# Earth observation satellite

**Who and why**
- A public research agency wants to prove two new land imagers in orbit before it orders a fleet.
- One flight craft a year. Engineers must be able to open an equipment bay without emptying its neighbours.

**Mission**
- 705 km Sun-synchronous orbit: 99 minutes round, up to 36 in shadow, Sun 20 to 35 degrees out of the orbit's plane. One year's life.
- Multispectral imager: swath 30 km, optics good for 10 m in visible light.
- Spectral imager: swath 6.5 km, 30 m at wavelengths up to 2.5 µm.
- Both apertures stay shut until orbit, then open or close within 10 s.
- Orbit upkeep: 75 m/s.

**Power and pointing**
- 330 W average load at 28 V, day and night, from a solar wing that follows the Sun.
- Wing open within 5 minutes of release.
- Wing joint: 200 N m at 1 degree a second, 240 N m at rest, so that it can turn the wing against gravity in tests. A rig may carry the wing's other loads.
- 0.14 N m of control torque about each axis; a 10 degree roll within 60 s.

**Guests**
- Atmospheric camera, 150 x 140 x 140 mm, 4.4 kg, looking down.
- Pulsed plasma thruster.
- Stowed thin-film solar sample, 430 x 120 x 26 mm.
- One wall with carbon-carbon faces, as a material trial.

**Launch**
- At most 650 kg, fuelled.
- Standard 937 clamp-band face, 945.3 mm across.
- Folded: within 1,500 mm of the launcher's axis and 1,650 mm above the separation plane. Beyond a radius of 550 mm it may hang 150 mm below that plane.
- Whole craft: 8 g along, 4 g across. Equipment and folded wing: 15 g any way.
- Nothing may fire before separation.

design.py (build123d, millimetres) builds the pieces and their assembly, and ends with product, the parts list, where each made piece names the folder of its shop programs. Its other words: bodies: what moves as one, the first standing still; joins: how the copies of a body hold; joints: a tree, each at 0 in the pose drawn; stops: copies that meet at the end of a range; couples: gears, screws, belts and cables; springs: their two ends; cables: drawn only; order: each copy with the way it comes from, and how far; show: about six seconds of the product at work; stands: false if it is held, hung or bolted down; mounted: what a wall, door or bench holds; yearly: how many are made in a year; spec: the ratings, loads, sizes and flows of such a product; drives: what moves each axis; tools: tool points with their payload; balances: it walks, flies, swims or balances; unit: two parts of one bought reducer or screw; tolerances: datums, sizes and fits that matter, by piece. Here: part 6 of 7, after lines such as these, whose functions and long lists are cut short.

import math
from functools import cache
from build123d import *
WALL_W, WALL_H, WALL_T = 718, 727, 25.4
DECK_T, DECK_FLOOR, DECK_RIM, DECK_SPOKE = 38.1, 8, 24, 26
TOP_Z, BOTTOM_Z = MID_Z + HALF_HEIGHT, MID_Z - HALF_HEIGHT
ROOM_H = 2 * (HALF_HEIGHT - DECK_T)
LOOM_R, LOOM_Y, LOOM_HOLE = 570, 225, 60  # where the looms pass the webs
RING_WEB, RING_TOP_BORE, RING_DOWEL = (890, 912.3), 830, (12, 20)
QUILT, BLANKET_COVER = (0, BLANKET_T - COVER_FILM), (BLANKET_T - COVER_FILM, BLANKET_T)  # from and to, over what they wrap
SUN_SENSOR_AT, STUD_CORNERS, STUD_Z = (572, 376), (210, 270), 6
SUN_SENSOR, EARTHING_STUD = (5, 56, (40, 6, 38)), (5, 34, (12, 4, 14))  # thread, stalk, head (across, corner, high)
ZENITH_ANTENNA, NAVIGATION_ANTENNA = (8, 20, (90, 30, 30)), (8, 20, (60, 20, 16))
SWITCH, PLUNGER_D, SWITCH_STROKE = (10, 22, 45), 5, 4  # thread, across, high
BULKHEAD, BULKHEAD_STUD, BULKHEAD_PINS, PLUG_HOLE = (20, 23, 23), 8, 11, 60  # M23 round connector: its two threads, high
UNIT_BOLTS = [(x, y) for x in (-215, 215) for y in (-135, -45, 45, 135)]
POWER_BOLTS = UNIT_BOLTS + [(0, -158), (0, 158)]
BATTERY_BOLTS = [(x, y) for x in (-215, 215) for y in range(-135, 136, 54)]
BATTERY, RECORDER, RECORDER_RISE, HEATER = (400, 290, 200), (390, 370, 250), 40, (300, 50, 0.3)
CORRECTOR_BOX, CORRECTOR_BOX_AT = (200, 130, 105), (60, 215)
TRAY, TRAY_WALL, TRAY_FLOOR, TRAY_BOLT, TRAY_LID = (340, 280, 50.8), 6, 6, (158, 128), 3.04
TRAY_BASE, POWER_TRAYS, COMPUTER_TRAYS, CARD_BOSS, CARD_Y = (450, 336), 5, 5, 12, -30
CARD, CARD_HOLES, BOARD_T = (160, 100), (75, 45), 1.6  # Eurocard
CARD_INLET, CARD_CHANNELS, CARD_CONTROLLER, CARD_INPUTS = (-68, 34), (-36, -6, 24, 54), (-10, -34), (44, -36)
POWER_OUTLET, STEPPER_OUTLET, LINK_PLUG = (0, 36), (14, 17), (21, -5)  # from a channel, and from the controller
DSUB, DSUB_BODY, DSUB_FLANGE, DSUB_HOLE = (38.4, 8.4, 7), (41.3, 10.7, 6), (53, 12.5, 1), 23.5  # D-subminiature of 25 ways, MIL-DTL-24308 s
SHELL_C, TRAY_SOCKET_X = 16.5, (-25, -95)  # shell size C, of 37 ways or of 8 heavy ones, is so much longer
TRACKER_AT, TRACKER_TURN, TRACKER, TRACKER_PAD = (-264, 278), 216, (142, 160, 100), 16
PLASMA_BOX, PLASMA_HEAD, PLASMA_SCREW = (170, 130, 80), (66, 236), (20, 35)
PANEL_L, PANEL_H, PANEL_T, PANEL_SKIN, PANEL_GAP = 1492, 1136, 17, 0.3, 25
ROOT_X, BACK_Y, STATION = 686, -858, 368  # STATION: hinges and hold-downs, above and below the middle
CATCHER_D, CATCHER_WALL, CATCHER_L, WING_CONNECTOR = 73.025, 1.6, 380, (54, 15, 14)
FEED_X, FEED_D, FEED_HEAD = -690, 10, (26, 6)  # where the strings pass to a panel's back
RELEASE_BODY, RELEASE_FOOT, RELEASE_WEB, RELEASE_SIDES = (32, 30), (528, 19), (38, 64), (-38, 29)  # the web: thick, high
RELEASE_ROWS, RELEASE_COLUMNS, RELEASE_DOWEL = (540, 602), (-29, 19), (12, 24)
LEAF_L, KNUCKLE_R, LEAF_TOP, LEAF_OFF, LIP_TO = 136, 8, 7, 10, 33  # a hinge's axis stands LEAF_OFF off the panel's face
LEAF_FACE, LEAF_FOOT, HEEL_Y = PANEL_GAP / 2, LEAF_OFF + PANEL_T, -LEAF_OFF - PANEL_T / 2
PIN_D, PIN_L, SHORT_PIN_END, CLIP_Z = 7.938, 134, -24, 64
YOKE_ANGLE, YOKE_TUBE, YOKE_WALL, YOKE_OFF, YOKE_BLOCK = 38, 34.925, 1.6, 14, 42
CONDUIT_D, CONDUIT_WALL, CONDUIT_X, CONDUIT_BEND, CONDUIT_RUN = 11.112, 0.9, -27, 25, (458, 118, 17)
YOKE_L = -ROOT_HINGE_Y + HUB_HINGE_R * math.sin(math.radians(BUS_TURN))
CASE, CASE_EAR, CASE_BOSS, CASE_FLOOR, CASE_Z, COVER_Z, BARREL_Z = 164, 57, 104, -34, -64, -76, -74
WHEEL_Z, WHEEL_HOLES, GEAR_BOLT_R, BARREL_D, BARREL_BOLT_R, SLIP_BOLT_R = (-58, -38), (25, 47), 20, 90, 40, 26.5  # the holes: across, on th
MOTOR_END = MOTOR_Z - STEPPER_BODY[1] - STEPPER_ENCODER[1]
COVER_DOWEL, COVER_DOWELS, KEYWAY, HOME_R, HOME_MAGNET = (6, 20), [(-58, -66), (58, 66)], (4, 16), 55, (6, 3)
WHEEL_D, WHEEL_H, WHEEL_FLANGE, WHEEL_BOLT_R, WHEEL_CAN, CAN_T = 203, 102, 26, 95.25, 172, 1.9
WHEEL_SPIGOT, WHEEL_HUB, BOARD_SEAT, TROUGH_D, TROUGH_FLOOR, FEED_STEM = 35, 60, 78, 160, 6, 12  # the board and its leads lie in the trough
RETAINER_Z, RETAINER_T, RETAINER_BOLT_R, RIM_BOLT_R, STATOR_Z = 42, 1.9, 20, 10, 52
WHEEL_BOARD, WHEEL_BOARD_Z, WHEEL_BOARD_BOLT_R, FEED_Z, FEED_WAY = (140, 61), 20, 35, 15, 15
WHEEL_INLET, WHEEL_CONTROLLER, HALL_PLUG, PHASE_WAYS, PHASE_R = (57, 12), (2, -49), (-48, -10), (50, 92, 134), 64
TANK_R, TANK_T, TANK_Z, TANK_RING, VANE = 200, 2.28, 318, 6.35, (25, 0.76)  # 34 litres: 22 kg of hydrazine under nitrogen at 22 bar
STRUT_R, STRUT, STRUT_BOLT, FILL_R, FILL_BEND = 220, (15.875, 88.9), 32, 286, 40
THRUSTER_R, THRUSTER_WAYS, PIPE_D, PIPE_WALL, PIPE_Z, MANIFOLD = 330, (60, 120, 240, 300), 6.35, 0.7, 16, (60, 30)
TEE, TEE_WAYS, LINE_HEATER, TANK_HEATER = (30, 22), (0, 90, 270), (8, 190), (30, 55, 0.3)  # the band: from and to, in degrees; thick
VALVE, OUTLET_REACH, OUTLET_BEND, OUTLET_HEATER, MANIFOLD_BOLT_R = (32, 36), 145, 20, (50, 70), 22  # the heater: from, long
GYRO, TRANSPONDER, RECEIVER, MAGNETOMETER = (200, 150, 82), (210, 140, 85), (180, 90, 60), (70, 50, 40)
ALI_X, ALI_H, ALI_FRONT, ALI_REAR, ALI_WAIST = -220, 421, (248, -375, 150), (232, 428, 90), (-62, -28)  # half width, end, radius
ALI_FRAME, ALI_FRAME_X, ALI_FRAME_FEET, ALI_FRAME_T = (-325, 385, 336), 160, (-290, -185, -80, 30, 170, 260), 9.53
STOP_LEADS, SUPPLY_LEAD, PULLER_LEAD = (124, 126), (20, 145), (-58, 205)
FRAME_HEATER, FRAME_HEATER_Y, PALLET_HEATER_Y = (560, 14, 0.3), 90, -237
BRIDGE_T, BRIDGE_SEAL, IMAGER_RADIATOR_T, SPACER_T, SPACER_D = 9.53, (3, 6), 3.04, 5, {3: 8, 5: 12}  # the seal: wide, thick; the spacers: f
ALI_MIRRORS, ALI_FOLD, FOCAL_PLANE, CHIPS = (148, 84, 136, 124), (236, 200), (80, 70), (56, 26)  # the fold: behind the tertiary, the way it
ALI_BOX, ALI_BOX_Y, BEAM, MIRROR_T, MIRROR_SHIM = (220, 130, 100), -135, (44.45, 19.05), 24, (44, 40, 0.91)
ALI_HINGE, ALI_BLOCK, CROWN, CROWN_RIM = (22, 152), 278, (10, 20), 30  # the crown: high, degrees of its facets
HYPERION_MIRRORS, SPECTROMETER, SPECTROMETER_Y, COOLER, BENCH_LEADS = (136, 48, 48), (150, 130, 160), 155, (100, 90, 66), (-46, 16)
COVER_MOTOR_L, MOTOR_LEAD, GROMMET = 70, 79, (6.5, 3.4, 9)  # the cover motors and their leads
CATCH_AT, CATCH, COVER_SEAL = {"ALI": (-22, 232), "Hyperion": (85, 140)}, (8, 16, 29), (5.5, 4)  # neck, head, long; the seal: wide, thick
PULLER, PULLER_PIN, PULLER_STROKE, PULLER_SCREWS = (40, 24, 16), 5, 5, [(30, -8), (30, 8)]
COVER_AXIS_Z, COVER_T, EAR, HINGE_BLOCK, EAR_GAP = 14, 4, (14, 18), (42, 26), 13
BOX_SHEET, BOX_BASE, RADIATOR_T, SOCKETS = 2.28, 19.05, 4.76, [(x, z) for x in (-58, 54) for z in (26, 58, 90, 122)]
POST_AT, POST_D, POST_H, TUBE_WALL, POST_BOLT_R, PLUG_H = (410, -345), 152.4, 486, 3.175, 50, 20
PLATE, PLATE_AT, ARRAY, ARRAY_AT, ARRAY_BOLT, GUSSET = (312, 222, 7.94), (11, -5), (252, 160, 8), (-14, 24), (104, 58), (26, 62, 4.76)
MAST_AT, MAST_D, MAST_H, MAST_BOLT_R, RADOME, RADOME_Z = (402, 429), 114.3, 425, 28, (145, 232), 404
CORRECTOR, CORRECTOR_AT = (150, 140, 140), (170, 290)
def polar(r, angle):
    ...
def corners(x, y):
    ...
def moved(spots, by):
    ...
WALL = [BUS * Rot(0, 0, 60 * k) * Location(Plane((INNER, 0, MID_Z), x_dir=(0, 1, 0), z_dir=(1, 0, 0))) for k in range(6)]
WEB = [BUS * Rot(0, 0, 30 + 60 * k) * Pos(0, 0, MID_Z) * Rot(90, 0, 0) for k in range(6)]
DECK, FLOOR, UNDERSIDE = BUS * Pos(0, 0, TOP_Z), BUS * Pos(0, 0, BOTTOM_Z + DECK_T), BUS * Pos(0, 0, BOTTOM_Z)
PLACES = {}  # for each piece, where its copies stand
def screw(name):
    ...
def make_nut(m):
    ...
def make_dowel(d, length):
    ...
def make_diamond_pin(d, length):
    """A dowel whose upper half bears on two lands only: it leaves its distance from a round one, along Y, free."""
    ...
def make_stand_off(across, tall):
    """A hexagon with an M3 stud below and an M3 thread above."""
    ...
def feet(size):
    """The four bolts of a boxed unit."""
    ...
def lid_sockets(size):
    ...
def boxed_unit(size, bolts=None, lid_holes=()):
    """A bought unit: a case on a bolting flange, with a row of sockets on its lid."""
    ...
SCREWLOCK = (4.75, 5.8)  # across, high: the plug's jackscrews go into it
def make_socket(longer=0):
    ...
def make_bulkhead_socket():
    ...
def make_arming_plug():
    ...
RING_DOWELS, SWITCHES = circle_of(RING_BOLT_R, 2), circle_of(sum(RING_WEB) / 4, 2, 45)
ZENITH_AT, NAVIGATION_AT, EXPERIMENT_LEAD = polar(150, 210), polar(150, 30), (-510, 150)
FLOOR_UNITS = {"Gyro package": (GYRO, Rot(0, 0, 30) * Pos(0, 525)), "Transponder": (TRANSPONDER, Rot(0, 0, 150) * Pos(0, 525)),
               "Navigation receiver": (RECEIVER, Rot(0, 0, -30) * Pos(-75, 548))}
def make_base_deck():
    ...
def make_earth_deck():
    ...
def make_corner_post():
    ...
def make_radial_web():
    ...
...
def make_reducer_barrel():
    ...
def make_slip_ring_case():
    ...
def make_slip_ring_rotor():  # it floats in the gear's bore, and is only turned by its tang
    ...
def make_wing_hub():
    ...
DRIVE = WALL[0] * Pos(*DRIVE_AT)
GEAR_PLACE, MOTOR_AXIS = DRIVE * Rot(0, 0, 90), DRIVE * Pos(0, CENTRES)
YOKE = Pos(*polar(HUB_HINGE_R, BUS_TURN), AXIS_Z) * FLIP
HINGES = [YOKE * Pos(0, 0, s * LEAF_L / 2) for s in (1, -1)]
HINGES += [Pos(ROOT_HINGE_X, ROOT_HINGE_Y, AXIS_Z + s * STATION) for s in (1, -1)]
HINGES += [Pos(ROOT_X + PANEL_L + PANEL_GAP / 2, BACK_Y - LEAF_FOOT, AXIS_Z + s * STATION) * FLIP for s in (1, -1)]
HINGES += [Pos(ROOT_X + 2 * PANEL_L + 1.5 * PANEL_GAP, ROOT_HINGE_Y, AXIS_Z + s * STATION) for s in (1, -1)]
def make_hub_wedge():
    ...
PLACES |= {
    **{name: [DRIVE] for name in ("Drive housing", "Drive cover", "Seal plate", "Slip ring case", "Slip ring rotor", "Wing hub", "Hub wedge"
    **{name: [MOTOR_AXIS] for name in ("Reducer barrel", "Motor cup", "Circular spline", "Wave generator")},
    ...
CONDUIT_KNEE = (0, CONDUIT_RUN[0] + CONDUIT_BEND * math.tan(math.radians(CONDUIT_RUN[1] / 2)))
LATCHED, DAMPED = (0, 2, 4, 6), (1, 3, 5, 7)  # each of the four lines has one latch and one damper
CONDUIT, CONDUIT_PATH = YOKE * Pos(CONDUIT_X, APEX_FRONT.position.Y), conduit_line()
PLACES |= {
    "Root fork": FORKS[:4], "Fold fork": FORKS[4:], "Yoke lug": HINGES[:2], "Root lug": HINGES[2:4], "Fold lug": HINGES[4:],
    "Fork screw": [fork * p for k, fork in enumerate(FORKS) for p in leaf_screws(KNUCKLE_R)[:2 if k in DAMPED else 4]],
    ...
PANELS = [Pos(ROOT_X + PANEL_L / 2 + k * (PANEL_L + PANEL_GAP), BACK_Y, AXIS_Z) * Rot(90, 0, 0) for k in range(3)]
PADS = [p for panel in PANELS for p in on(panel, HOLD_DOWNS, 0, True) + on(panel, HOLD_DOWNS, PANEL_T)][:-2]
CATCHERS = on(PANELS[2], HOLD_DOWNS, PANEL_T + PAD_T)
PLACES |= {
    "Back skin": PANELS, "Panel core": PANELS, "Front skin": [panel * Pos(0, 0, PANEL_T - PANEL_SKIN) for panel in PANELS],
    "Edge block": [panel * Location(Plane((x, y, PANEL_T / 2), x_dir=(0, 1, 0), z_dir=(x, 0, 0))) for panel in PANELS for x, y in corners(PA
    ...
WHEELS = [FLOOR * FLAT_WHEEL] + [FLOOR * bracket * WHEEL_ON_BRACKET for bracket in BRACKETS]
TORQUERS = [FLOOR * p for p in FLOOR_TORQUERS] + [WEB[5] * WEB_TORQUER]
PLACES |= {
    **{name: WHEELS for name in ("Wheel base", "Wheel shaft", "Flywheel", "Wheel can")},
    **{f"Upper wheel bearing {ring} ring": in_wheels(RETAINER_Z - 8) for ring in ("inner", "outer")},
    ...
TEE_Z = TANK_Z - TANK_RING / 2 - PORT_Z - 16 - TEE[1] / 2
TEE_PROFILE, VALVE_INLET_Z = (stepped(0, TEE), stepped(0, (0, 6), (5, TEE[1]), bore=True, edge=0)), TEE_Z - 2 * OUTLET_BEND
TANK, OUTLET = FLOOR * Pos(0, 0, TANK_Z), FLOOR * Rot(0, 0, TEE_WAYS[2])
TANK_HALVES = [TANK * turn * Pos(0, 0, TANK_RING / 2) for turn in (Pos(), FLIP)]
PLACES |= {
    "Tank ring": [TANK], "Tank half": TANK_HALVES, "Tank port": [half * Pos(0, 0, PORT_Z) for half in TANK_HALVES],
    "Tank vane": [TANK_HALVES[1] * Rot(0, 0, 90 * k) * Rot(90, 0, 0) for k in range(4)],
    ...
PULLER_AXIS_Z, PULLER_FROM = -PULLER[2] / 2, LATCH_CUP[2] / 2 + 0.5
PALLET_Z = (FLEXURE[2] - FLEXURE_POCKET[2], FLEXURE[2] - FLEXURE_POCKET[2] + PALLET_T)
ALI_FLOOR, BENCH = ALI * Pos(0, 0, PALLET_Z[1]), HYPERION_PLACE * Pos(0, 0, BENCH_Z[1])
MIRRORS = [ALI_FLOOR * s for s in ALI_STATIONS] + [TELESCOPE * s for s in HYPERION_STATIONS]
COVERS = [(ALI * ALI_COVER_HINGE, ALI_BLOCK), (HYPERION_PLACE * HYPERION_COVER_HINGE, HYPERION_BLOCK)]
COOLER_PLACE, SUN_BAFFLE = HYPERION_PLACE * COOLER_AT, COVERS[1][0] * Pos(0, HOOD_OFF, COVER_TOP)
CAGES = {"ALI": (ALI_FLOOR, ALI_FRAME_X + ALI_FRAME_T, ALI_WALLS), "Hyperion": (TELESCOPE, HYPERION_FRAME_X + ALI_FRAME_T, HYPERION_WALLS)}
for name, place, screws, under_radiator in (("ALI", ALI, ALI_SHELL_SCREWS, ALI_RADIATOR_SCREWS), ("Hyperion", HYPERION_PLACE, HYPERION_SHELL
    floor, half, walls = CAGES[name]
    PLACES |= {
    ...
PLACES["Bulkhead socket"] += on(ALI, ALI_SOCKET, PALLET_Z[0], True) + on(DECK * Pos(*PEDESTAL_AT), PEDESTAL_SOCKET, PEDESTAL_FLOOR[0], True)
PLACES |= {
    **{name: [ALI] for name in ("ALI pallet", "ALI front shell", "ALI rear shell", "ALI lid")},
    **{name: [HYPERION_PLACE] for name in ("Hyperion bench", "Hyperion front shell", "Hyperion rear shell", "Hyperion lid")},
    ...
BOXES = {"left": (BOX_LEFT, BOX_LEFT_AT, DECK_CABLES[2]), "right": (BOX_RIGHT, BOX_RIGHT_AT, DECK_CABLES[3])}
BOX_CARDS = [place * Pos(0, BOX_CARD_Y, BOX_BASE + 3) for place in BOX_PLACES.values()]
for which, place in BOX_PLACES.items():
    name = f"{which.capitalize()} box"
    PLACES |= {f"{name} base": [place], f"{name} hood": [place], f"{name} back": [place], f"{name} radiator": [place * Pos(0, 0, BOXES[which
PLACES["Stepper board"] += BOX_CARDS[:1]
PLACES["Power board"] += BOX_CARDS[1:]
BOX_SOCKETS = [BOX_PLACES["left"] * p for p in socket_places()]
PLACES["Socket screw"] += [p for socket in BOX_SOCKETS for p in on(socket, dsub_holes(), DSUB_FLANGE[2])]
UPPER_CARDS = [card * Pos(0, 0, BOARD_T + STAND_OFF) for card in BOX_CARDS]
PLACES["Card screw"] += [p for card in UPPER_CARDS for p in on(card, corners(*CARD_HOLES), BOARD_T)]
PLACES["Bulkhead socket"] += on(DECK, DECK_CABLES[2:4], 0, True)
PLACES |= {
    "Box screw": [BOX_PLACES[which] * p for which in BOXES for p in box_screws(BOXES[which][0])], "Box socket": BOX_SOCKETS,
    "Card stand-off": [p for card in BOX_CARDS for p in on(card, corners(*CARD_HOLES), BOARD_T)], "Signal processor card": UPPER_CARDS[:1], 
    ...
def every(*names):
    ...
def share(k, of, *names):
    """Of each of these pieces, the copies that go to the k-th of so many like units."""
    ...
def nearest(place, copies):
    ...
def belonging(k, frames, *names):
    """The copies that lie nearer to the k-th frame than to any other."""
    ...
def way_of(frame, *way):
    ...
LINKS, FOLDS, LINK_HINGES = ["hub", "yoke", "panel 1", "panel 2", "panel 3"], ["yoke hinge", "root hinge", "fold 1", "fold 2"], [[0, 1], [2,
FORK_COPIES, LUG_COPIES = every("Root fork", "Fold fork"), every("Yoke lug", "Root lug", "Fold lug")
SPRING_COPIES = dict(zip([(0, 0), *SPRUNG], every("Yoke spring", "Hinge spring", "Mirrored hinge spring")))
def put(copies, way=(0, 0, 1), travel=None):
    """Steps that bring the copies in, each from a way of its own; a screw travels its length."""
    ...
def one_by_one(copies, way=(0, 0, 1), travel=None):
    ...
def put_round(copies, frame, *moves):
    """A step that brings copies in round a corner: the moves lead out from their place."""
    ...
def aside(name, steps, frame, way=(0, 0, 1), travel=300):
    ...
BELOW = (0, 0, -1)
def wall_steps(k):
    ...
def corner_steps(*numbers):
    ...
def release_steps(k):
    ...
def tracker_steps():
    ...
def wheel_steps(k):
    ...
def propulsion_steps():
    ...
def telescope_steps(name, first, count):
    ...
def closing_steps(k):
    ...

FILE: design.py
def payload_steps():
    ali = put("ALI pallet") + put(["Bulkhead socket-4"]) + put("Flexure", BELOW) + put("Flexure bolt") + put("Pallet heater") + put("ALI electronics") + put("ALI box bolt")
    ali += telescope_steps("ALI", 0, 5) + put("Frame heater", travel=20) + closing_steps(0)
    bench = put("Hyperion bench") + put("Spectrometer dowel", travel=20) + telescope_steps("Hyperion", 5, 3) + put("Pedestal", BELOW)
    bench += put(["Bulkhead socket-5"]) + put("Bench bolt", travel=300) + put_round(every("Spectrometer"), BENCH, (0, 0, 12), (0, 40, 0), (0, 0, 300))
    hyperion = bench + put("Spectrometer bolt") + put("Cooler spacer") + put("Cryocooler") + put("Cooler bolt") + closing_steps(1)
    post = put("Antenna post") + put("Post plug", BELOW) + put("Antenna plate") + put("Gusset", (1, 0, 0)) + put("X-band array", travel=260) + put("Array screw")
    mast = put("Mast") + put(["Mast plug-1"], BELOW) + put(["Mast plug-2"]) + put("Helix antenna") + put("Helix screw") + put("Radome", travel=260)
    steps, sockets = put("Corrector optics"), put("Box socket") + put(every("Socket screw")[4 * len(TRAYS):], travel=20) + put("Socket nut", travel=10)
    for k, side in enumerate(("Left", "Right")):
        card, screws = nearest(BOX_CARDS[k], every("Power board", "Stepper board")), every("Card screw")[4 * (len(TRAYS) + k):][:4]
        hood = put(f"{side} box hood") + put(f"{side} box radiator") + (sockets if k == 0 else [])
        box = put(f"{side} box base") + put([f"Bulkhead socket-{6 + k}"]) + put([card]) + put(share(k, 2, "Card stand-off")) + put([every("Signal processor card", "Cooler drive card")[k]]) + put(screws)
        box += put(f"{side} box back") + aside(f"{side} box hood", hood, DECK) + put(share(k, 2, "Box screw"))
        steps += aside(f"{side} box", box, DECK)
    for name, group in (("ALI", ali), ("Hyperion", hyperion), ("antenna post", post), ("mast", mast)):
        steps += aside(name, group, DECK, travel=700)
    return steps + [step for k in range(6) for step in put_round(belonging(k, WALL, "Instrument bolt", "ALI bolt", "Hyperion bolt"), WALL[k], (0, -60, 0), (0, 0, 500))]


def leaf_steps(j):
    """The leaves of the j-th link of the wing."""
    steps = []
    for k in LINK_HINGES[j - 1] if j else []:
        lug = put([LUG_COPIES[k]]) + put(share(k, len(HINGES), "Hinge bush"))
        steps += aside(f"lug {k + 1}", lug, HINGES[k], (-1, 0, 0), 40) + put(share(k, len(HINGES), "Lug screw"))
    for k in LINK_HINGES[j] if j < 4 else []:
        steps += put([FORK_COPIES[k]], (-1, 0, 0), 40) + put(belonging(k, HINGES, "Fork screw"))
        if k in DAMPED:
            steps += put(share(j, 4, "Damper case", "Damper rotor"), (1, 0, 0), 40) + put(share(j, 4, "Damper screw"))
    return steps


def panel_steps(k):
    def own(*names):
        return belonging(k, PANELS, *names)

    steps = one_by_one(own("Back skin", "Panel core")) + put(own("Edge block")) + put(own("Front skin")) + put(share(k, 3, "String feed"), BELOW)
    steps += put(own("Inner cell array", "Outer cell array")) + put(own("Hold-down pad", "Panel strip")) + put(own("Hold-down cup")) + put(own("Wing connector", "String terminal"))
    steps += put(own("Shear cone", "Snubber plate"))
    for j in range(2 if k == 0 else 0):
        steps += aside(f"post {j + 1}", put(share(j, 2, "Hold-down post")) + put(share(j, 2, "Kick-off body", "Kick-off pin"), BELOW, 40), PADS[j], travel=60)
    if k == 2:
        steps += put("Catcher base") + put("Stop sleeve") + put("Catcher spring", travel=400) + put("Tie rod", travel=400) + put("Rod washer", travel=30)
        steps += one_by_one(every("Rod nut")[::-1], travel=30) + put("Catcher tube", travel=400)
        for j in range(2):
            steps += aside(f"cap {j + 1}", put(share(j, 2, "Catcher cap")) + put(share(j, 2, "Crush pad"), BELOW, 40), CATCHERS[j], travel=60)
        steps += put("Cap screw")
    return steps


def wing_steps():
    hub = put("Wing hub") + put("Hub wedge") + put("Wedge screw") + put("Yoke stop") + leaf_steps(0)
    yoke = put("Yoke apex") + put("Yoke tube") + put("Conduit clip") + put("Conduit clip screw") + put("Conduit", (0, 1, 0), 40) + put("Conduit grommet", travel=12)
    for end, strut in zip(every("Upper yoke end", "Lower yoke end"), PLACES["Yoke tube"]):
        yoke.append({"put": [end], "from": way_of(strut, 0, 0, 1), "travel": 60})
    steps = aside("hub", hub, DRIVE) + put("Hub screw")
    for j, link in enumerate([yoke, *map(panel_steps, range(3))]):
        steps += aside(LINKS[j + 1], link + leaf_steps(j + 1), HINGES[LATCHED[j]], (1, 0, 0), 100) + put(share(j, 4, "Latch body", "Latch pin"))
        steps += [step for (k, seat), spring in SPRING_COPIES.items() if k in LINK_HINGES[j] for step in put([spring], (0, 0, (-1) ** seat), 50)]
        moves = [(0, 0, PIN_L)] if j else [(0, 0, 46), (0, 7, 0), (-24, 0, 0), (0, 0, 200)]  # at the hub the short pin goes in between the two hinges
        steps += put_round(share(j, 4, "Short hinge pin"), HINGES[DAMPED[j]], *moves) + put(share(j, 4, "Hinge pin"), travel=PIN_L + 10) + put(share(j, 4, "Hinge clip"), (-1, 0, 0), 20)
    return steps


ORDER = [
    *put("Base deck"), *propulsion_steps(), *[step for k in range(3) for step in wheel_steps(k)],
    *put(every(*FLOOR_UNITS)), *put("Floor bolt", travel=600), *put(every("Separation switch", "Switch plunger"), travel=600),
    *put(every("Torque rod")[:2]), *put(every("Torque rod bolt")[:8]),
    *put("Radial web", (0, 1, 0), 700), *put(["Torque rod-3"]), *put(every("Torque rod bolt")[8:]), *put("Corner post", (1, 0, 0)), *put("Post bolt"),
    *aside("Earth deck", put("Earth deck") + put("Magnetometer") + put("Magnetometer bolt"), DECK), *put("Frame bolt"),
    *one_by_one(every("Deck quilt", "Deck blanket")), *one_by_one(every("Base quilt", "Base blanket", "Ring quilt", "Ring blanket"), BELOW),
    *put("Ring dowel", BELOW, 20), *put("Launcher ring", BELOW), *put("Ring bolt"),
    # All that has a lead inside goes in while the walls are open
    *put(every("Sun sensor", "Zenith antenna", "Navigation antenna", "Arming socket") + every("Bulkhead socket")[:3]),
    *put("Solar experiment", BELOW), *put("Experiment bolt"),
    *put(every("Upper snubber arm", "Lower snubber arm")), *put("Arm bolt"), *release_steps(0), *payload_steps(),
    *wall_steps(3), *wall_steps(4), *corner_steps(4), *put("Calorimeter"), *tracker_steps(),
    *[step for k in (0, 1, 2, 5) for step in wall_steps(k)], *corner_steps(1, 2, 3, 5, 6), *release_steps(1),
    *put("Release nut"), *put("Release nut screw"),
    *aside("plasma thruster", put("Plasma fairing") + put("Plasma head") + put("Head screw") + put("Plasma horn"), WALL[5]), *put("Fairing bush", travel=10), *put("Fairing screw"),
    *put("Rod post"), *put("Vent rod", (0, -1, 0)), *put("Rod screw"), *put(every("Earthing stud", "Snubber pad")), *wing_steps(), *put("Arming plug"),
]


# Cables: their ways, but for the conduit
# 28 V bus, 25 A: from the cell arrays (34 V, 630 W) through feed-throughs, conduit, shaft and slip ring to the regulator in power tray 1;
#   the battery (50 Ah) joins it through the relay and 40 A fuse in tray 2. It runs from tray to tray, and to the computer, on the bus sockets' 40 A contacts.
#   The relay's coil is fed through the arming plug, which goes on last. The umbilical charges the battery, and tests the craft, by tray 2.
# Each power board switches and fuses four outputs of 5 A, on two contacts each of its tray's other socket, which also passes the link on.
#   In trays 1 and 2 they are dead until both separation switches have closed the arming line, so that nothing fires on the launcher.
#   tray 1: the two release nuts, 2 A each, the plasma thruster 3 A, the thrusters' beds 0.8 A; tray 2: the four thrusters' valves, 0.3 A each;
#   tray 3: the processors' trays 1.5 A, recorder 2 A, corrector 1 A, heaters of wall and battery 1.8 A;
#   tray 4: the three wheels, 2.8 A each and 4.7 at their peak, and the heaters of tank, lines and valves, 2 A, whose thermostats keep the hydrazine above 10 C;
#   tray 5: ALI 4.5 A, left deck box 1.5 A, right deck box 3.5 A, X-band array 2 A;
#   right deck box: spectrometer 1 A, cooler drive card 1.5 A, and Hyperion's pin puller 1 A;
#   the computer's tray 1, passed on by its jumpers: stepper boards 3 A; gyros and star tracker 1.3 A; transponder 1.1 A; the other sensors 0.5 A.
# 5 V and 15 V, 4 A: from the converters, by their trays' sockets to the processor cards and the sensors. The other boards make their own 5 V.
# Wing stepper (15 ohm, chopped to 0.64 A on the ground and pulsed down to 0.2 A in orbit), its encoder and the home sensor: the first two bridges
#   and the inputs of the stepper board in the computer's tray 2.
# Torque rods and latch valve (0.4 A): the one in its tray 3.
# Wheel motors (28 V, 4.65 A at most) and Hall sensors: the board in each wheel, through its sealed connector.
# ALI's cover motor (28 V, 0.3 A), its end switches, its pin puller (1 A) and the telescope's heaters (1.6 A): ALI's electronics.
# Hyperion's cover motor and its end switches: the last two bridges and the inputs of the stepper board in the left deck box. No axis has a brake.
# Gyros, magnetometer, receiver, transponder, star tracker, Sun sensors, pressure sensor and the solar experiment: the computer's last two trays.
# Earth scenes go from ALI's electronics, Hyperion's signal card and the corrector's electronics to the recorder, and from there to the X-band array.
# The left deck box's front sockets give the signal card's channels for tests; the boards' programming headers are used on the bench only.


def at(frame, *spots):
    return [(frame * Pos(*spot)).position for spot in spots]


def cable(d, *runs, bend=None):
    """Runs of (body, corners, bend), or of corners on the bus; each corner is rounded by three diameters and more."""
    path = [(body, p, r) for run in runs for body, points, r in [run if isinstance(run, tuple) else ("bus", run, bend or 3.6 * d)] for p in points]
    ways = [(b[1] - a[1]).normalized() for a, b in zip(path, path[1:])]
    through = [(*path[0][:2], ways[0])]
    for (body, corner, r), before, after in zip(path[1:], ways, ways[1:]):
        reach = r * math.tan(math.radians(before.get_angle(after) / 2))
        crown = corner + (after - before).normalized() * (math.hypot(reach, r) - r) if reach > 2 * d else None
        through += [(body, corner - before * reach, before), *[(body, p, (before + after).normalized()) for p in [crown] if p], (body, corner + after * reach, after)]
    through.append((*path[-1][:2], ways[-1]))
    return {"d": d, "finish": "white plastic", "through": [[body, [round(v, 2) for v in p], [round(v, 4) for v in way]] for body, p, way in through]}


LANES = [(dr, dz) for dr in (0, -11, 11) for dz in (0, 11, -11)] + [(0, 22), (21, 0), (16, 19), (-16, 19), (-21, 0), (16, -19)]
THIN_LANES = corners(5.5, 5.5) + corners(16.5, 5.5) + corners(5.5, 16.5)
LANES_TAKEN = set()
BULKHEADS = dict(zip(("umbilical", "lower release", "upper release", "ALI", "Hyperion", "left", "right", "arming"), PLACES["Bulkhead socket"] + PLACES["Arming socket"]))


def loom(*webs, lanes=LANES):
    """Through the holes of these webs, in the first lane that is free in all of them."""
    dr, dz = lane = next(lane for lane in lanes if not any((k, lane) in LANES_TAKEN for k in webs))
    LANES_TAKEN.update((k, lane) for k in webs)
    return [p for k in webs for p in at(WEB[k], (LOOM_R + dr, LOOM_Y + dz, 0))]


def outlet(tray, x, side=0, rise=42, sockets=SIGNAL_SOCKETS):
    """Up from a tray's socket, and across to the web on that side."""
    start = at(sockets[tray], (x, 0, DSUB[2]), (x, 0, rise))
    return start + (at(WALL[3 if tray < POWER_TRAYS else 1], (side * 205, 130, -140)) if side else [])


def long_outlet(tray, x, side=0, rise=50):
    return outlet(tray, x, side, rise, LONG_SOCKETS)


def plug(name, size, rise=35, socket=0, off=0):
    """Down into a socket on a unit's lid."""
    return at(PLACES[name][0], *[(*moved(lid_sockets(size), (off, 0))[socket], size[2] + 6 + z) for z in (rise, 0)])


def drop(bay, side, height):
    """Down a bay's corner, to so far above the floor."""
    return at(WALL[bay], (side * 258, 190, -85), (side * 258, height - ROOM_H / 2, -85))


def through_deck(spot, up_to):
    return at(DECK, (*spot, -100), (*spot, up_to))


def to_pins(name, off=(0, 0), rise=None):
    """Into a bulkhead socket; without a rise, from under the Earth deck."""
    socket = BULKHEADS[name]
    return at(socket, (*off, rise or socket.position.Z - TOP_Z + 100), (*off, BULKHEAD_PINS))


def from_back(name, rise, off=(0, 0)):
    return at(BULKHEADS[name], (*off, -BULKHEAD_STUD), (*off, -BULKHEAD_STUD - rise))


def wheel_plug(k):
    return at(PLACES["Feed-through"][k], (0, 0, 24), (0, 0, 4))


def cover_lead(k, below):
    """Up through the lid, and into the back of the motor."""
    frame, length = COVERS[k]
    return at(frame, (length / 2 - MOTOR_LEAD, 0, -below), (length / 2 - MOTOR_LEAD, 0, 0), (length / 2 - COVER_MOTOR_L, 0, 0))


def puller_lead(k):
    return at(PLACES["Cover latch case"][k], *[(PULLER_FROM + PULLER[0] - 8, 0, -PULLER[2] - z) for z in (16, 0)])


def past_stop(off, lift):
    """From ALI's electronics to the hole for leads in its light stop."""
    x, z = STOP_LEADS[0], STOP_LEADS[1] + lift
    return plug("ALI electronics", ALI_BOX, z - ALI_BOX[2] - 6, 1, off)[::-1] + at(ALI_FLOOR, (x, ALI_BOX_Y + lid_sockets(ALI_BOX)[1][1], z))


def card_plugs(k):
    """The signal plugs on the k-th tray's card, from left to right, and how high their leads start."""
    if k >= len(TRAYS) - 2:
        return [(x, POWER_OUTLET[1], BOARD_T) for x in CARD_CHANNELS]
    (x, y), high = (POWER_OUTLET, 12) if k < SWITCHING else (STEPPER_OUTLET, 7)
    plugs = [*[(channel + x, y, high) for channel in CARD_CHANNELS], (*moved([CARD_CONTROLLER], LINK_PLUG)[0], 7), (*CARD_INPUTS, 7)]
    return sorted(plugs, key=lambda p: math.atan2(p[0] - TRAY_SOCKET_X[0], TRAY[1] / 2 - CARD_Y - p[1]))


def tray_leads(k):
    """The supply from the back of the long socket to converter and card; the other leads from the short one."""
    (short, long), (_, face, level), leads = TRAY_SOCKET_X, TRAY_SOCKETS[0].position, []
    plugs = [(a, b + CARD_Y, c + CARD_BOSS) for a, b, c in [(*CARD_INLET, 12 if k < len(TRAYS) - 2 else BOARD_T), *card_plugs(k)]]
    starts = [(4, long + 22), (3, short - 16), (4, long + 12), *[(3, short - 11 + 5 * j) for j in range(len(plugs) - 1)]]
    for (d, x), end in zip(starts, [None, None, *plugs]):
        on_way = [(x, face - DSUB_BODY[2] - y, level) for y in ((0, 14) if end else (0,))]
        end = end or (x, CONVERTER_AT[1], TRAY_FLOOR + CONVERTER[2])
        leads.append(cable(d, at(TRAYS[k], *on_way, (*end[:2], level), end), bend=12.1))
    return leads


def branch(card, start, end, level):
    """Signal pairs that leave a bundle at its plug, for another plug of the same card."""
    return cable(2, at(card, start, (*start[:2], level), (*end, level), (*end, 7)))


def to_card(card, spot, high, level):
    return at(card, (*spot, level), (*spot, high))


def from_stud(spot, height):
    """Up through the base deck, from a unit that is screwed in below."""
    return at(FLOOR, (*spot, 10 - DECK_T), (*spot, height))


def wheel_leads(wheel):
    """Supply and link from the sealed connector; the three phases and the Hall sensors' lead under the flywheel to the stator."""
    inside, link, board = WHEEL_D / 2 - FEED_STEM, moved([WHEEL_CONTROLLER], LINK_PLUG)[0], WHEEL_BOARD_Z + BOARD_T
    rim, level = (TROUGH_D + WHEEL_BOARD[0]) / 4, board + 17

    def rising(way):
        return [(*polar(r, way), z) for r, z in ((inside, FEED_Z), (rim, FEED_Z), (rim, level))]

    supply = rising(FEED_WAY + 1.5) + [(*WHEEL_INLET, level), (*WHEEL_INLET, board + 8)]
    serial = rising(FEED_WAY - 1.5) + [(*polar(62, -30), level), (*link, level), (*link, board + 5)]
    starts = [(PHASE_R, way, board) for way in PHASE_WAYS] + [(math.hypot(*HALL_PLUG), 180 + math.degrees(math.atan(HALL_PLUG[1] / HALL_PLUG[0])), board + 5)]
    motor = [cable(1.6, at(wheel * Rot(0, 0, way), (r, 0, z), (r, 0, 72.5), (21, 0, 72.5), (21, 0, STATOR_Z + 12))) for r, way, z in starts]
    return [cable(2.2, at(wheel, *supply)), cable(2, at(wheel, *serial)), *motor]


def string_cable(k):
    """From one panel's feed-through to the next. It lies along the fold's axis for 180, and only twists there."""
    gap, axis_z, (head, z), y = (PANEL_L + PANEL_GAP) / 2, (LEAF_FOOT, -LEAF_OFF)[k], (FEED_HEAD[0] / 2, -FEED_HEAD[1] / 2), STRING_Y
    inner = [(FEED_X, head, z), (FEED_X, 60, z), (FEED_X + 130, y, z), (gap - 60 * k, y, z), (gap, y, axis_z)]
    outer = [(-gap, y - 180, axis_z), *[(-gap, y - 180, z)][k:], (FEED_X - 26, y - 180, z), (FEED_X - 26, 0, z), (FEED_X - head, 0, z)]
    return cable(4, (LINKS[k + 2], at(PANELS[k], *inner), 12.1), (LINKS[k + 3], at(PANELS[k + 1], *outer), 12.1))


def line_heater_lead(place, way):
    """From the latch valve to the near end of a pipe's heater."""
    x, y, z = (FLOOR.inverse() * place * Pos(0, 0, 8)).position
    r = math.hypot(x, y)
    return cable(2, at(FLOOR * Rot(0, 0, way), (16, 0, 44), (r, 0, 44), (r, 0, z + math.copysign(LINE_HEATER[0] / 2, 44 - z))), bend=6.1)


HUB_WAY, STRING_Y, LOOP_BEND = -10, STATION - LEAF_L / 2 - 14, 18.5
CABLES = [
    # The wing's cable crosses the yoke's hinge in a loop, and lies along the root hinge's axis
    cable(6, ("hub", at(DRIVE, (HUB_WAY, 0, WHEEL_Z[1] - 1), (HUB_WAY, 0, 80), (HUB_WAY, 110, 80)), LOOP_BEND), ("yoke", at(YOKE, (CONDUIT_X, 62, -110), (CONDUIT_X, 46, 0)), LOOP_BEND),
          ("yoke", at(CONDUIT, CONDUIT_KNEE), CONDUIT_BEND),
          ("yoke", [p for z in (0, 240) for p in at(CONDUIT * Pos(0, 0, z), tuple(CONDUIT_PATH @ 1 + (CONDUIT_PATH % 1) * 22))] + at(YOKE, (2 * YOKE_OFF, YOKE_L, 240)), LOOP_BEND),
          ("panel 1", at(YOKE, (2 * YOKE_OFF, YOKE_L, 95)) + at(PLACES["Wing connector"][0], (-55, 0, 7), (-WING_CONNECTOR[0] / 2, 0, 7)), LOOP_BEND)),
    cable(4, ("panel 1", at(PANELS[0], (FEED_X - FEED_HEAD[0] / 2, 0, -3), (FEED_X - 19, 0, -3), (FEED_X - 40, 0, -15), (-PANEL_L / 2 - 7, 0, -15), (-PANEL_L / 2 - 7, 0, 1)), 14.4)),
    *[string_cable(k) for k in (0, 1)],
    # The bus, and the jumpers from tray to tray
    *[cable(8 if k < POWER_TRAYS else 6, long_outlet(k, x, rise=36), long_outlet(k + 1, x, rise=36)[::-1], bend=25) for k in (0, 1, 2, 3, 6, 7, 8) for x in [19 * (-1) ** k]],
    *[cable(4, outlet(k, x, rise=30), outlet(k + 1, x, rise=30)[::-1]) for k in range(POWER_TRAYS - 1) for x in [16 * (-1) ** k]],
    cable(6, outlet(5, -12, rise=34), long_outlet(6, -19, rise=34)[::-1]),
    cable(8, long_outlet(0, -19, -1), loom(2, 1, 0), at(DRIVE, (90, 0, COVER_Z - 120), (0, 0, COVER_Z - 120), (0, 0, COVER_Z - 70))),
    cable(8, long_outlet(1, 0, 1), loom(3), at(WALL[4], (-215, 222, -165), (-110, 200, -260)), plug("Battery", BATTERY, 54, 1)),
    cable(6, long_outlet(4, 19, -1), loom(2, 1), long_outlet(5, 0, 1)[::-1]),
    cable(6, from_back("umbilical", 470), outlet(1, 10, rise=54)[::-1]),
    cable(2, from_back("arming", 104), drop(1, 1, 104)[::-1], loom(1, 2, lanes=THIN_LANES), outlet(1, 4, -1)[::-1]),
    # From the power trays
    cable(4, outlet(0, -12, 1), loom(3, 4), at(WALL[5], (-200, 200, -135)), plug("Plasma electronics", PLASMA_BOX)),
    cable(5, at(PLASMA_BASE, (0, 0, 0), (0, 0, WALL_T + 20)), at(HEAD_PLACE, (0, 0, -50), (0, 0, 0))),

    cable(5, outlet(2, -9, -1), loom(2, 1), long_outlet(9, -19, 1)[::-1]),
    cable(5, outlet(2, -3, -1), loom(2), at(WALL[2], (190, 215, -225)), plug("Recorder", RECORDER)),
    cable(4, outlet(2, 2, rise=80), plug("Corrector electronics", CORRECTOR_BOX)),
    cable(3, outlet(2, 6, -1), at(WALL[3], (-250, 100, -30), (-250, -280, -30), (-140, -280, -30), (-140, -280, -HEATER[2]))),
    cable(3, outlet(2, 10, 1), loom(3), at(WALL[4], (-215, 212, -165), (-170, 170, -215)), at(PLACES["Battery heater"][0], (140, 0, 15), (140, 0, HEATER[2]))),
    cable(4, outlet(3, -9, -1), loom(2, 1, 0), at(FLOOR, (450, 120, 300), (470, -60, 260), (596, -73, 150)), wheel_plug(0)),
    cable(4, outlet(3, -3, -1), at(WALL[3], (-240, 205, -135)), loom(2, 1, 0), at(FLOOR, (400, 160, 330), (360, 76, 250)), wheel_plug(1)),
    cable(4, outlet(3, 3, 1), loom(3, 4), at(WALL[5], (-200, 210, -150)), at(FLOOR, (150, -330, 330), (275, -262, 200)), wheel_plug(2)),
    cable(5, outlet(4, -9, rise=170), to_pins("ALI", (-4, 0))),
    cable(5, outlet(4, -3, 1), loom(3), to_pins("left", (-5, 0))),
    cable(5, outlet(4, 3, 1), loom(3, 4), to_pins("right", (-4, 0))),
    cable(5, outlet(4, 9, 1), loom(3, 4), through_deck(POST_AT, POST_H + PLATE[2] - 240)),
    # The looms of the thrusters and of the heaters part where they are tied to the latch valve
    *[cable(4, outlet(tray, x, -1), drop(3, -1, z + 18), at(FLOOR, (-290, 90, z + 18), (-50, 15, z), (-15.3, 4.6, z))) for tray, x, z in ((1, -6, 62), (0, -6, 57), (3, 9, 44))],
    *[cable(3, at(FLOOR * Rot(0, 0, way), (16, 0, 62), (THRUSTER_R - 40, 0, 70), (THRUSTER_R, 0, 70), (THRUSTER_R, 0, 48))) for way in THRUSTER_WAYS],
    *[line_heater_lead(place, way) for place, way in zip(PLACES["Line heater"], THRUSTER_WAYS)],
    cable(2, at(FLOOR, (-16, 0, 58), (LINE_HEATER[0] / 2 - FILL_R, 0, 58))), line_heater_lead(PLACES["Line heater"][5], TEE_WAYS[0]),
    cable(2, at(FLOOR, (*polar(VALVE[0] / 2, -20), 58), (FILL_R - LINE_HEATER[0] / 2, 0, 58))),
    *[cable(2, at(OUTLET, (16, 0, z), (r, 0, z), (r, 0, end)), bend=6.1) for z, r, end in ((63, 64, TEE_Z - LINE_HEATER[0] / 2), (59, 56, VALVE_INLET_Z + LINE_HEATER[0] / 2))],
    cable(2, at(FLOOR * Rot(0, 0, 210), (16, 0, 44), (60, 0, 44)), [p for r in (25, 0) for p in at(TANK_HALVES[1] * Rot(0, 0, -210) * Rot(0, 90 - TANK_HEATER[1] + 4, 0), (0, 0, TANK_R + TANK_T + TANK_HEATER[2] + r))]),
    # From the computer's trays
    cable(4, outlet(6, -6, -1), loom(0), at(MOTOR_AXIS, (70, 0, MOTOR_END - 30), (0, 0, MOTOR_END - 30), (0, 0, MOTOR_END))),
    cable(2, outlet(6, 6, -1), loom(0, lanes=THIN_LANES), at(DRIVE, (120, -HOME_R, COVER_Z - 49)), at(PLACES["Home sensor"][0], (0, 0, 49), (0, 0, 18))),
    cable(3, outlet(7, -9, -1), drop(1, -1, 110), at(TORQUERS[1], (0, -160, 70), (0, -160, 32))),
    cable(3, outlet(7, -3, 1), loom(1, 2), drop(3, -1, 90), at(TORQUERS[0], (0, 160, 70), (0, 160, 32))),
    cable(3, outlet(7, 3, -1), loom(0), at(TORQUERS[2], (0, -200, 90), (0, -200, 32))),
    cable(3, outlet(7, 9, rise=170), at(FLOOR, (112, 220, 480), (112, 220, 70), (20, 50, 55), (6, 15, 55))),
    cable(4, outlet(8, -12, 1), loom(1), drop(2, -1, 112), plug("Gyro package", GYRO, 24, -1)),
    cable(4, outlet(8, -7, 1), drop(1, 1, 100), plug("Navigation receiver", RECEIVER, 34)),
    cable(3, outlet(8, -2, 1), loom(1), plug("Magnetometer", MAGNETOMETER, 40)),
    cable(2, outlet(8, 13, rise=150), at(FLOOR, (100, 230, 480), (100, 230, TEE_Z)), at(PLACES["Pressure sensor"][0], (0, 0, 110), (0, 0, 60))),
    cable(4, outlet(9, -12, 1), loom(1, 2, 3), drop(4, -1, 112), plug("Transponder", TRANSPONDER, 21, -1)),
    cable(4, outlet(9, -6, 1), loom(1, 2, 3), at(TRACKER_BASE, (20, 0, -70), (0, 0, -35), (0, 0, WALL_T + TRACKER_PAD))),
    # To the Earth deck; the scene data cross above the tank
    cable(4, plug("Transponder", TRANSPONDER, 21)[::-1], drop(4, 1, 112)[::-1], loom(4, 5, 0), through_deck(MAST_AT, MAST_H)),
    cable(4, plug("Corrector electronics", CORRECTOR_BOX, socket=1, off=-10)[::-1], loom(2, 1), through_deck(CORRECTOR_AT, 0)),
    cable(4, plug("Corrector electronics", CORRECTOR_BOX, 45, 1, 10)[::-1], loom(2), at(WALL[2], (190, 225, -225)), plug("Recorder", RECORDER, 45, 0, 12)),
    *[cable(4, plug("Recorder", RECORDER, socket=k)[::-1], at(DECK, (*spot, -100)), end) for k, spot, end in (
        (1, (-150, 200), to_pins("ALI", (4, 0))), (2, (-110, 200), to_pins("left", (0, 5))), (3, (-40, 150), at(DECK, (100, -130, -100)) + through_deck(moved([POST_AT], (-10, 0))[0], POST_H + PLATE[2] - 240)))],
    cable(5, to_pins("right", (4, 0))[::-1], loom(5), to_pins("Hyperion", (4, 0))), cable(4, to_pins("left", (5, 0))[::-1], loom(4, 5), to_pins("Hyperion", (-4, 0))),
    # Inside the imagers
    cable(5, from_back("ALI", 165), at(ALI_FLOOR, (SUPPLY_LEAD[0], -125, 147.6), (-40, -125, 147.6)), plug("ALI electronics", ALI_BOX, 41.6, off=-10), bend=15.1),
    cable(3, past_stop(0, 2.5), at(ALI_FLOOR, (STOP_LEADS[0], 75, STOP_LEADS[1] + 2.5), (135, 85, 200), (135, 85, 341.5)), cover_lead(0, ALI_H + COVER_AXIS_Z - PALLET_Z[1] - 341.5), bend=9),
    cable(2, past_stop(12, -2.5), at(ALI_FLOOR, (STOP_LEADS[0], 230, STOP_LEADS[1] - 2.5), (145, ALI_HINGE[1] + CATCH_AT["ALI"][1], 300)), puller_lead(0)),
    cable(4, plug("ALI electronics", ALI_BOX, 30, 1, -12)[::-1], at(MIRRORS[4], (110, 0, 70), (110, 0, 12), (FOCAL_PLANE[0] / 2, 0, 12))),
    *[cable(2, plug("ALI electronics", ALI_BOX, 12, off=off)[::-1], at(ALI_FLOOR, (off - 30, -110, 118), (s * 186, -110, 118), *[(s * x, -110, ALI_FRAME[2] / 2) for x in (186, CAGES["ALI"][1] + FRAME_HEATER[2])]))
      for s, off in ((-1, 0), (1, 12))],
    cable(2, plug("ALI electronics", ALI_BOX, 12, off=6)[::-1], at(ALI_FLOOR, *[(-24, PALLET_HEATER_Y + 15, z) for z in (118, HEATER[2])])),
    cable(5, from_back("Hyperion", 22, (3, 0)), at(BENCH, *[(BENCH_LEADS[0] + 3, BENCH_LEADS[1], z) for z in (-40, 90)], (BENCH_LEADS[0] + 3, SPECTROMETER_Y - SPECTROMETER[1] / 2, 90)), bend=15.1),
    cable(3, from_back("Hyperion", 12, (-4, 3)), at(BENCH, *[(BENCH_LEADS[0] - 4, BENCH_LEADS[1] + 3, z) for z in (-50, 180)]), cover_lead(1, 70), bend=9),
    cable(2, from_back("Hyperion", 32, (-4, -3)), at(BENCH, *[(BENCH_LEADS[0] - 4, BENCH_LEADS[1] - 3, z) for z in (-30, PULLER_LEAD[1])], *[(x, y, PULLER_LEAD[1]) for x, y in ((BENCH_LEADS[0] - 4, -20), (-66, -45), (-66, -140))]),
          puller_lead(1)),
    cable(3, at(COOLER_PLACE, (60, 55, -SPACER_T), (60, 55, COOLER[2] + 20)), plug("Cryocooler", COOLER, 14)),
    # Inside the deck boxes
    *[cable(4, from_back(name, 50, (-5, 0)), to_card(card, CARD_INLET, 12, 36)) for name, card in zip(BOXES, BOX_CARDS)],
    *[cable(3, from_back("left", 58 + lift, (0, lift)), to_card(BOX_CARDS[0], moved([STEPPER_OUTLET], (CARD_CHANNELS[k], 0))[0], 7, 44 + lift)) for k, lift in ((0, 0), (1, 5))],
    *[cable(3, from_back("right", 58 + lift, (0, lift)), to_card(BOX_CARDS[1], (CARD_CHANNELS[k], POWER_OUTLET[1]), 12, 44 + lift)) for k, lift in ((0, 0), (2, 5))],
    *[cable(4, from_back(name, 105, (5, 0)), to_card(card, (25, -35), BOARD_T, 29)) for name, card in zip(BOXES, UPPER_CARDS)],
    cable(3, to_card(BOX_CARDS[1], (CARD_CHANNELS[1], POWER_OUTLET[1]), 12, 36)[::-1], at(BOX_CARDS[1], (-6, -65, 36)), at(UPPER_CARDS[1], (-6, -65, 22)), to_card(UPPER_CARDS[1], (-6, -30), BOARD_T, 22)),
    *[cable(2, at(socket, (2 * k - 7, 0, -DSUB_BODY[2]), (2 * k - 7, 0, -40 - 3 * k)), at(UPPER_CARDS[0], (x + 2 * k - 7, -70, 56)), to_card(UPPER_CARDS[0], (x + 2 * k - 7, -35), BOARD_T, 56))
      for k, (socket, (x, _)) in enumerate(zip(BOX_SOCKETS, SOCKETS))],
    *[branch(card, (*moved([CARD_INLET], (0, -4))[0], 12), moved([CARD_CONTROLLER], LINK_PLUG)[0], 22) for card in BOX_CARDS],
    branch(BOX_CARDS[0], (*moved([STEPPER_OUTLET], (CARD_CHANNELS[0] + 3, 0))[0], 7), CARD_INPUTS, 26),
    # From the release nuts, by their sockets, and from the units on and under the base deck
    cable(2, at(RELEASES[0], (*RELEASE_LEAD, -RELEASE_BODY[1]), (*RELEASE_LEAD, -146)), to_pins("upper release", rise=50)),
    cable(2, at(RELEASES[1], (*RELEASE_LEAD, -RELEASE_BODY[1]), (*RELEASE_LEAD, -47), (55, RELEASE_LEAD[1], -47), (65, 41, -47)), to_pins("lower release", rise=45), bend=6.1),
    cable(2, from_back("upper release", 80), loom(1, 2, lanes=THIN_LANES), outlet(0, 2, -1)[::-1]),
    cable(2, from_back("lower release", 480), loom(0, 1, 2, lanes=THIN_LANES), outlet(0, 6, -1)[::-1]),
    *[cable(2, at(FLOOR, (*spot, SWITCH[2]), (*spot, 112)), drop(bay, side, 112)[::-1], loom(*webs, lanes=THIN_LANES), outlet(0, x, -side)[::-1])
      for spot, (bay, side, webs, x) in zip(SWITCHES, [(1, 1, (1, 2), 9), (4, -1, (3,), 12)])],
    *[cable(2, from_stud(spot, 60), drop(bay, side, 60)[::-1], loom(*webs, lanes=THIN_LANES), outlet(tray, x, way)[::-1]) for spot, (bay, side, webs, tray, x, way) in zip(
        corners(*SUN_SENSOR_AT), [(4, -1, (3, 2, 1), 9, 1, 1), (5, 1, (5, 0), 9, 4, -1), (2, 1, (1,), 8, 4, 1), (1, -1, (), 8, 8, -1)])],
    cable(3, from_stud(ZENITH_AT, 112), plug("Transponder", TRANSPONDER, 21, off=12)),
    cable(3, from_stud(NAVIGATION_AT, 100), plug("Navigation receiver", RECEIVER, 34, 1)),
    cable(3, at(FLOOR, (*EXPERIMENT_LEAD, -DECK_T), (*EXPERIMENT_LEAD, 60)), drop(3, -1, 60)[::-1], loom(2, 1), outlet(9, 9, 1)[::-1]),
    # Inside the wheels and the trays
    *[lead for wheel in WHEELS for lead in wheel_leads(wheel)],
    *[lead for k in range(len(TRAYS)) for lead in tray_leads(k)],
]

if __name__ == "__main__":
    assembly = Compound(children=[
        *[place * make_base_deck() for place in PLACES["Base deck"]],  # Base deck
        *[place * make_earth_deck() for place in PLACES["Earth deck"]],  # Earth deck
        *[place * make_radial_web() for place in PLACES["Radial web"]],  # Radial web
        *[place * make_corner_post() for place in PLACES["Corner post"]],  # Corner post
        *[place * screw("Post bolt") for place in PLACES["Post bolt"]],  # Post bolt
        *[place * screw("Frame bolt") for place in PLACES["Frame bolt"]],  # Frame bolt
        *[place * make_launcher_ring() for place in PLACES["Launcher ring"]],  # Launcher ring
        *[place * screw("Ring bolt") for place in PLACES["Ring bolt"]],  # Ring bolt
        *[place * make_dowel(*RING_DOWEL) for place in PLACES["Ring dowel"]],  # Ring dowel
        *[place * make_snubber_arm() for place in PLACES["Upper snubber arm"]],  # Upper snubber arm
        *[place * make_snubber_arm() for place in PLACES["Lower snubber arm"]],  # Lower snubber arm
        *[place * screw("Arm bolt") for place in PLACES["Arm bolt"]],  # Arm bolt
        *[place * make_snubber_pad() for place in PLACES["Snubber pad"]],  # Snubber pad
        *[place * make_release_bracket(1) for place in PLACES["Release bracket"]],  # Release bracket
        *[place * make_release_bracket(-1) for place in PLACES["Lower release bracket"]],  # Lower release bracket
        *[place * screw("Release bolt") for place in PLACES["Release bolt"]],  # Release bolt
        *[place * make_dowel(*RELEASE_DOWEL) for place in PLACES["Release dowel"]],  # Release dowel
        *[place * make_diamond_pin(*RELEASE_DOWEL) for place in PLACES["Release diamond pin"]],  # Release diamond pin
        *[place * make_release_nut() for place in PLACES["Release nut"]],  # Release nut
        *[place * screw("Release nut screw") for place in PLACES["Release nut screw"]],  # Release nut screw
        *[place * stud_unit(*SUN_SENSOR) for place in PLACES["Sun sensor"]],  # Sun sensor
        *[place * stud_unit(*ZENITH_ANTENNA) for place in PLACES["Zenith antenna"]],  # Zenith antenna
        *[place * stud_unit(*NAVIGATION_ANTENNA) for place in PLACES["Navigation antenna"]],  # Navigation antenna
        *[place * make_separation_switch() for place in PLACES["Separation switch"]],  # Separation switch
        *[place * make_switch_plunger() for place in PLACES["Switch plunger"]],  # Switch plunger
        *[place * make_bulkhead_socket() for place in PLACES["Bulkhead socket"]],  # Bulkhead socket
        *[place * make_bulkhead_socket() for place in PLACES["Arming socket"]],  # Arming socket
        *[place * make_arming_plug() for place in PLACES["Arming plug"]],  # Arming plug
        *[place * stud_unit(*EARTHING_STUD) for place in PLACES["Earthing stud"]],  # Earthing stud
        *[place * make_experiment() for place in PLACES["Solar experiment"]],  # Solar experiment
        *[place * screw("Experiment bolt") for place in PLACES["Experiment bolt"]],  # Experiment bolt
        *[place * make_inner_skin("Drive") for place in PLACES["Drive inner skin"]],  # Drive inner skin
        *[place * make_wall_core("Drive") for place in PLACES["Drive core"]],  # Drive core
        *[place * make_outer_skin("Drive") for place in PLACES["Drive outer skin"]],  # Drive outer skin
        *[place * make_wall_blanket("Drive", QUILT) for place in PLACES["Drive wall quilt"]],  # Drive wall quilt
        *[place * make_wall_blanket("Drive") for place in PLACES["Drive wall blanket"]],  # Drive wall blanket
        *[place * make_inner_skin("Standard") for place in PLACES["Standard inner skin"]],  # Standard inner skin
        *[place * make_wall_core("Standard") for place in PLACES["Standard core"]],  # Standard core
        *[place * make_outer_skin("Standard") for place in PLACES["Standard outer skin"]],  # Standard outer skin
        *[place * make_wall_blanket("Standard", QUILT) for place in PLACES["Standard wall quilt"]],  # Standard wall quilt
        *[place * make_wall_blanket("Standard") for place in PLACES["Standard wall blanket"]],  # Standard wall blanket
        *[place * make_inner_skin("Carbon") for place in PLACES["Carbon inner skin"]],  # Carbon inner skin
        *[place * make_wall_core("Carbon") for place in PLACES["Carbon core"]],  # Carbon core
        *[place * make_outer_skin("Carbon") for place in PLACES["Carbon outer skin"]],  # Carbon outer skin
        *[place * make_wall_blanket("Carbon", QUILT) for place in PLACES["Carbon wall quilt"]],  # Carbon wall quilt
        *[place * make_wall_blanket("Carbon") for place in PLACES["Carbon wall blanket"]],  # Carbon wall blanket
        *[place * make_inner_skin("Battery") for place in PLACES["Battery inner skin"]],  # Battery inner skin
        *[place * make_wall_core("Battery") for place in PLACES["Battery core"]],  # Battery core
        *[place * make_outer_skin("Battery") for place in PLACES["Battery outer skin"]],  # Battery outer skin
        *[place * make_wall_blanket("Battery", QUILT) for place in PLACES["Battery wall quilt"]],  # Battery wall quilt
        *[place * make_wall_blanket("Battery") for place in PLACES["Battery wall blanket"]],  # Battery wall blanket
        *[place * make_inner_skin("Thruster") for place in PLACES["Thruster inner skin"]],  # Thruster inner skin
        *[place * make_wall_core("Thruster") for place in PLACES["Thruster core"]],  # Thruster core
        *[place * make_outer_skin("Thruster") for place in PLACES["Thruster outer skin"]],  # Thruster outer skin
        *[place * make_wall_blanket("Thruster", QUILT) for place in PLACES["Thruster wall quilt"]],  # Thruster wall quilt
        *[place * make_wall_blanket("Thruster") for place in PLACES["Thruster wall blanket"]],  # Thruster wall blanket
        *[place * make_edge_insert() for place in PLACES["Edge insert"]],  # Edge insert
        *[place * make_carbon_edge_insert() for place in PLACES["Carbon edge insert"]],  # Carbon edge insert
        *[place * make_blind_insert() for place in PLACES["Blind insert"]],  # Blind insert
        *[place * make_potting("Standard") for place in PLACES["Standard potting"]],  # Standard potting
        *[place * make_potting("Carbon") for place in PLACES["Carbon potting"]],  # Carbon potting
        *[place * screw("Wall bolt") for place in PLACES["Wall bolt"]],  # Wall bolt
        *[place * make_corner_blanket(QUILT) for place in PLACES["Corner quilt"]],  # Corner quilt
        *[place * make_deck_blanket(QUILT) for place in PLACES["Deck quilt"]],  # Deck quilt
        *[place * make_base_blanket(QUILT) for place in PLACES["Base quilt"]],  # Base quilt
        *[place * make_ring_blanket(QUILT) for place in PLACES["Ring quilt"]],  # Ring quilt
        *[place * make_corner_blanket() for place in PLACES["Corner blanket"]],  # Corner blanket
        *[place * make_deck_blanket() for place in PLACES["Deck blanket"]],  # Deck blanket
        *[place * make_base_blanket() for place in PLACES["Base blanket"]],  # Base blanket
        *[place * make_ring_blanket() for place in PLACES["Ring blanket"]],  # Ring blanket
        *[place * make_tray_base() for place in PLACES["Tray base"]],  # Tray base
        *[place * make_tray() for place in PLACES["Tray"]],  # Tray
        *[place * make_tray_lid() for place in PLACES["Tray lid"]],  # Tray lid
        *[place * screw("Power stud") for place in PLACES["Power stud"]],  # Power stud
        *[place * screw("Computer stud") for place in PLACES["Computer stud"]],  # Computer stud
        *[place * make_nut(6) for place in PLACES["Stack nut"]],  # Stack nut
        *[place * screw("Card screw") for place in PLACES["Card screw"]],  # Card screw
        *[place * make_card() for place in PLACES["Power board"]],  # Power board
        *[place * make_card() for place in PLACES["Stepper board"]],  # Stepper board
        *[place * make_card() for place in PLACES["Processor card"]],  # Processor card
        *[place * make_converter() for place in PLACES["Array regulator"]],  # Array regulator
        *[place * make_converter() for place in PLACES["Battery relay"]],  # Battery relay
        *[place * make_converter() for place in PLACES["Converter"]],  # Converter
        *[place * screw("Converter screw") for place in PLACES["Converter screw"]],  # Converter screw
        *[place * make_socket() for place in PLACES["Tray socket"]],  # Tray socket
        *[place * make_socket(SHELL_C) for place in PLACES["Bus socket"]],  # Bus socket
        *[place * make_socket(SHELL_C) for place in PLACES["Jumper socket"]],  # Jumper socket
        *[place * make_stand_off(*SCREWLOCK) for place in PLACES["Socket screw"]],  # Socket screw
        *[place * make_gasket(TRAY_BASE, tuple(POWER_BOLTS)) for place in PLACES["Power gasket"]],  # Power gasket
        *[place * make_gasket((CORRECTOR_BOX[0] + 44, CORRECTOR_BOX[1]), tuple(feet(CORRECTOR_BOX))) for place in PLACES["Corrector gasket"]],  # Corrector gasket
        *[place * boxed_unit(CORRECTOR_BOX) for place in PLACES["Corrector electronics"]],  # Corrector electronics
        *[place * plain_unit(HEATER) for place in PLACES["Wall heater"]],  # Wall heater
        *[place * plain_unit(CALORIMETER) for place in PLACES["Calorimeter"]],  # Calorimeter
        *[place * boxed_unit(RECORDER, tuple(moved(UNIT_BOLTS, (0, -RECORDER_RISE)))) for place in PLACES["Recorder"]],  # Recorder
        *[place * boxed_unit(BATTERY, tuple(BATTERY_BOLTS)) for place in PLACES["Battery"]],  # Battery
        *[place * plain_unit(HEATER) for place in PLACES["Battery heater"]],  # Battery heater
        *[place * screw("Unit bolt") for place in PLACES["Unit bolt"]],  # Unit bolt
        *[place * make_tracker_pad() for place in PLACES["Tracker pad"]],  # Tracker pad
        *[place * make_star_tracker() for place in PLACES["Star tracker"]],  # Star tracker
        *[place * screw("Tracker bolt") for place in PLACES["Tracker bolt"]],  # Tracker bolt
        *[place * screw("Tracker pad screw") for place in PLACES["Tracker pad screw"]],  # Tracker pad screw
        *[place * make_tracker_shade() for place in PLACES["Tracker shade"]],  # Tracker shade
        *[place * make_tracker_radiator() for place in PLACES["Tracker radiator"]],  # Tracker radiator
        *[place * make_tracker_baffle() for place in PLACES["Tracker baffle"]],  # Tracker baffle
        *[place * screw("Baffle screw") for place in PLACES["Baffle screw"]],  # Baffle screw
        *[place * boxed_unit(PLASMA_BOX) for place in PLACES["Plasma electronics"]],  # Plasma electronics
        *[place * screw("Plasma bolt") for place in PLACES["Plasma bolt"]],  # Plasma bolt
        *[place * make_plasma_flange() for place in PLACES["Plasma flange"]],  # Plasma flange
        *[place * make_plasma_fairing() for place in PLACES["Plasma fairing"]],  # Plasma fairing
        *[place * make_fairing_bush() for place in PLACES["Fairing bush"]],  # Fairing bush
        *[place * screw("Fairing screw") for place in PLACES["Fairing screw"]],  # Fairing screw
        *[place * make_plasma_head() for place in PLACES["Plasma head"]],  # Plasma head
        *[place * make_plasma_horn() for place in PLACES["Plasma horn"]],  # Plasma horn
        *[place * screw("Head screw") for place in PLACES["Head screw"]],  # Head screw
        *[place * make_vent_rod() for place in PLACES["Vent rod"]],  # Vent rod
        *[place * make_rod_post() for place in PLACES["Rod post"]],  # Rod post
        *[place * screw("Rod screw") for place in PLACES["Rod screw"]],  # Rod screw
        *[place * make_drive_housing() for place in PLACES["Drive housing"]],  # Drive housing
        *[place * make_drive_cover() for place in PLACES["Drive cover"]],  # Drive cover

        *[place * make_seal_plate() for place in PLACES["Seal plate"]],  # Seal plate
        *[place * make_slip_ring_case() for place in PLACES["Slip ring case"]],  # Slip ring case
        *[place * make_slip_ring_rotor() for place in PLACES["Slip ring rotor"]],  # Slip ring rotor
        *[place * make_wing_hub() for place in PLACES["Wing hub"]],  # Wing hub
        *[place * make_hub_wedge() for place in PLACES["Hub wedge"]],  # Hub wedge
        *[place * make_reducer_barrel() for place in PLACES["Reducer barrel"]],  # Reducer barrel
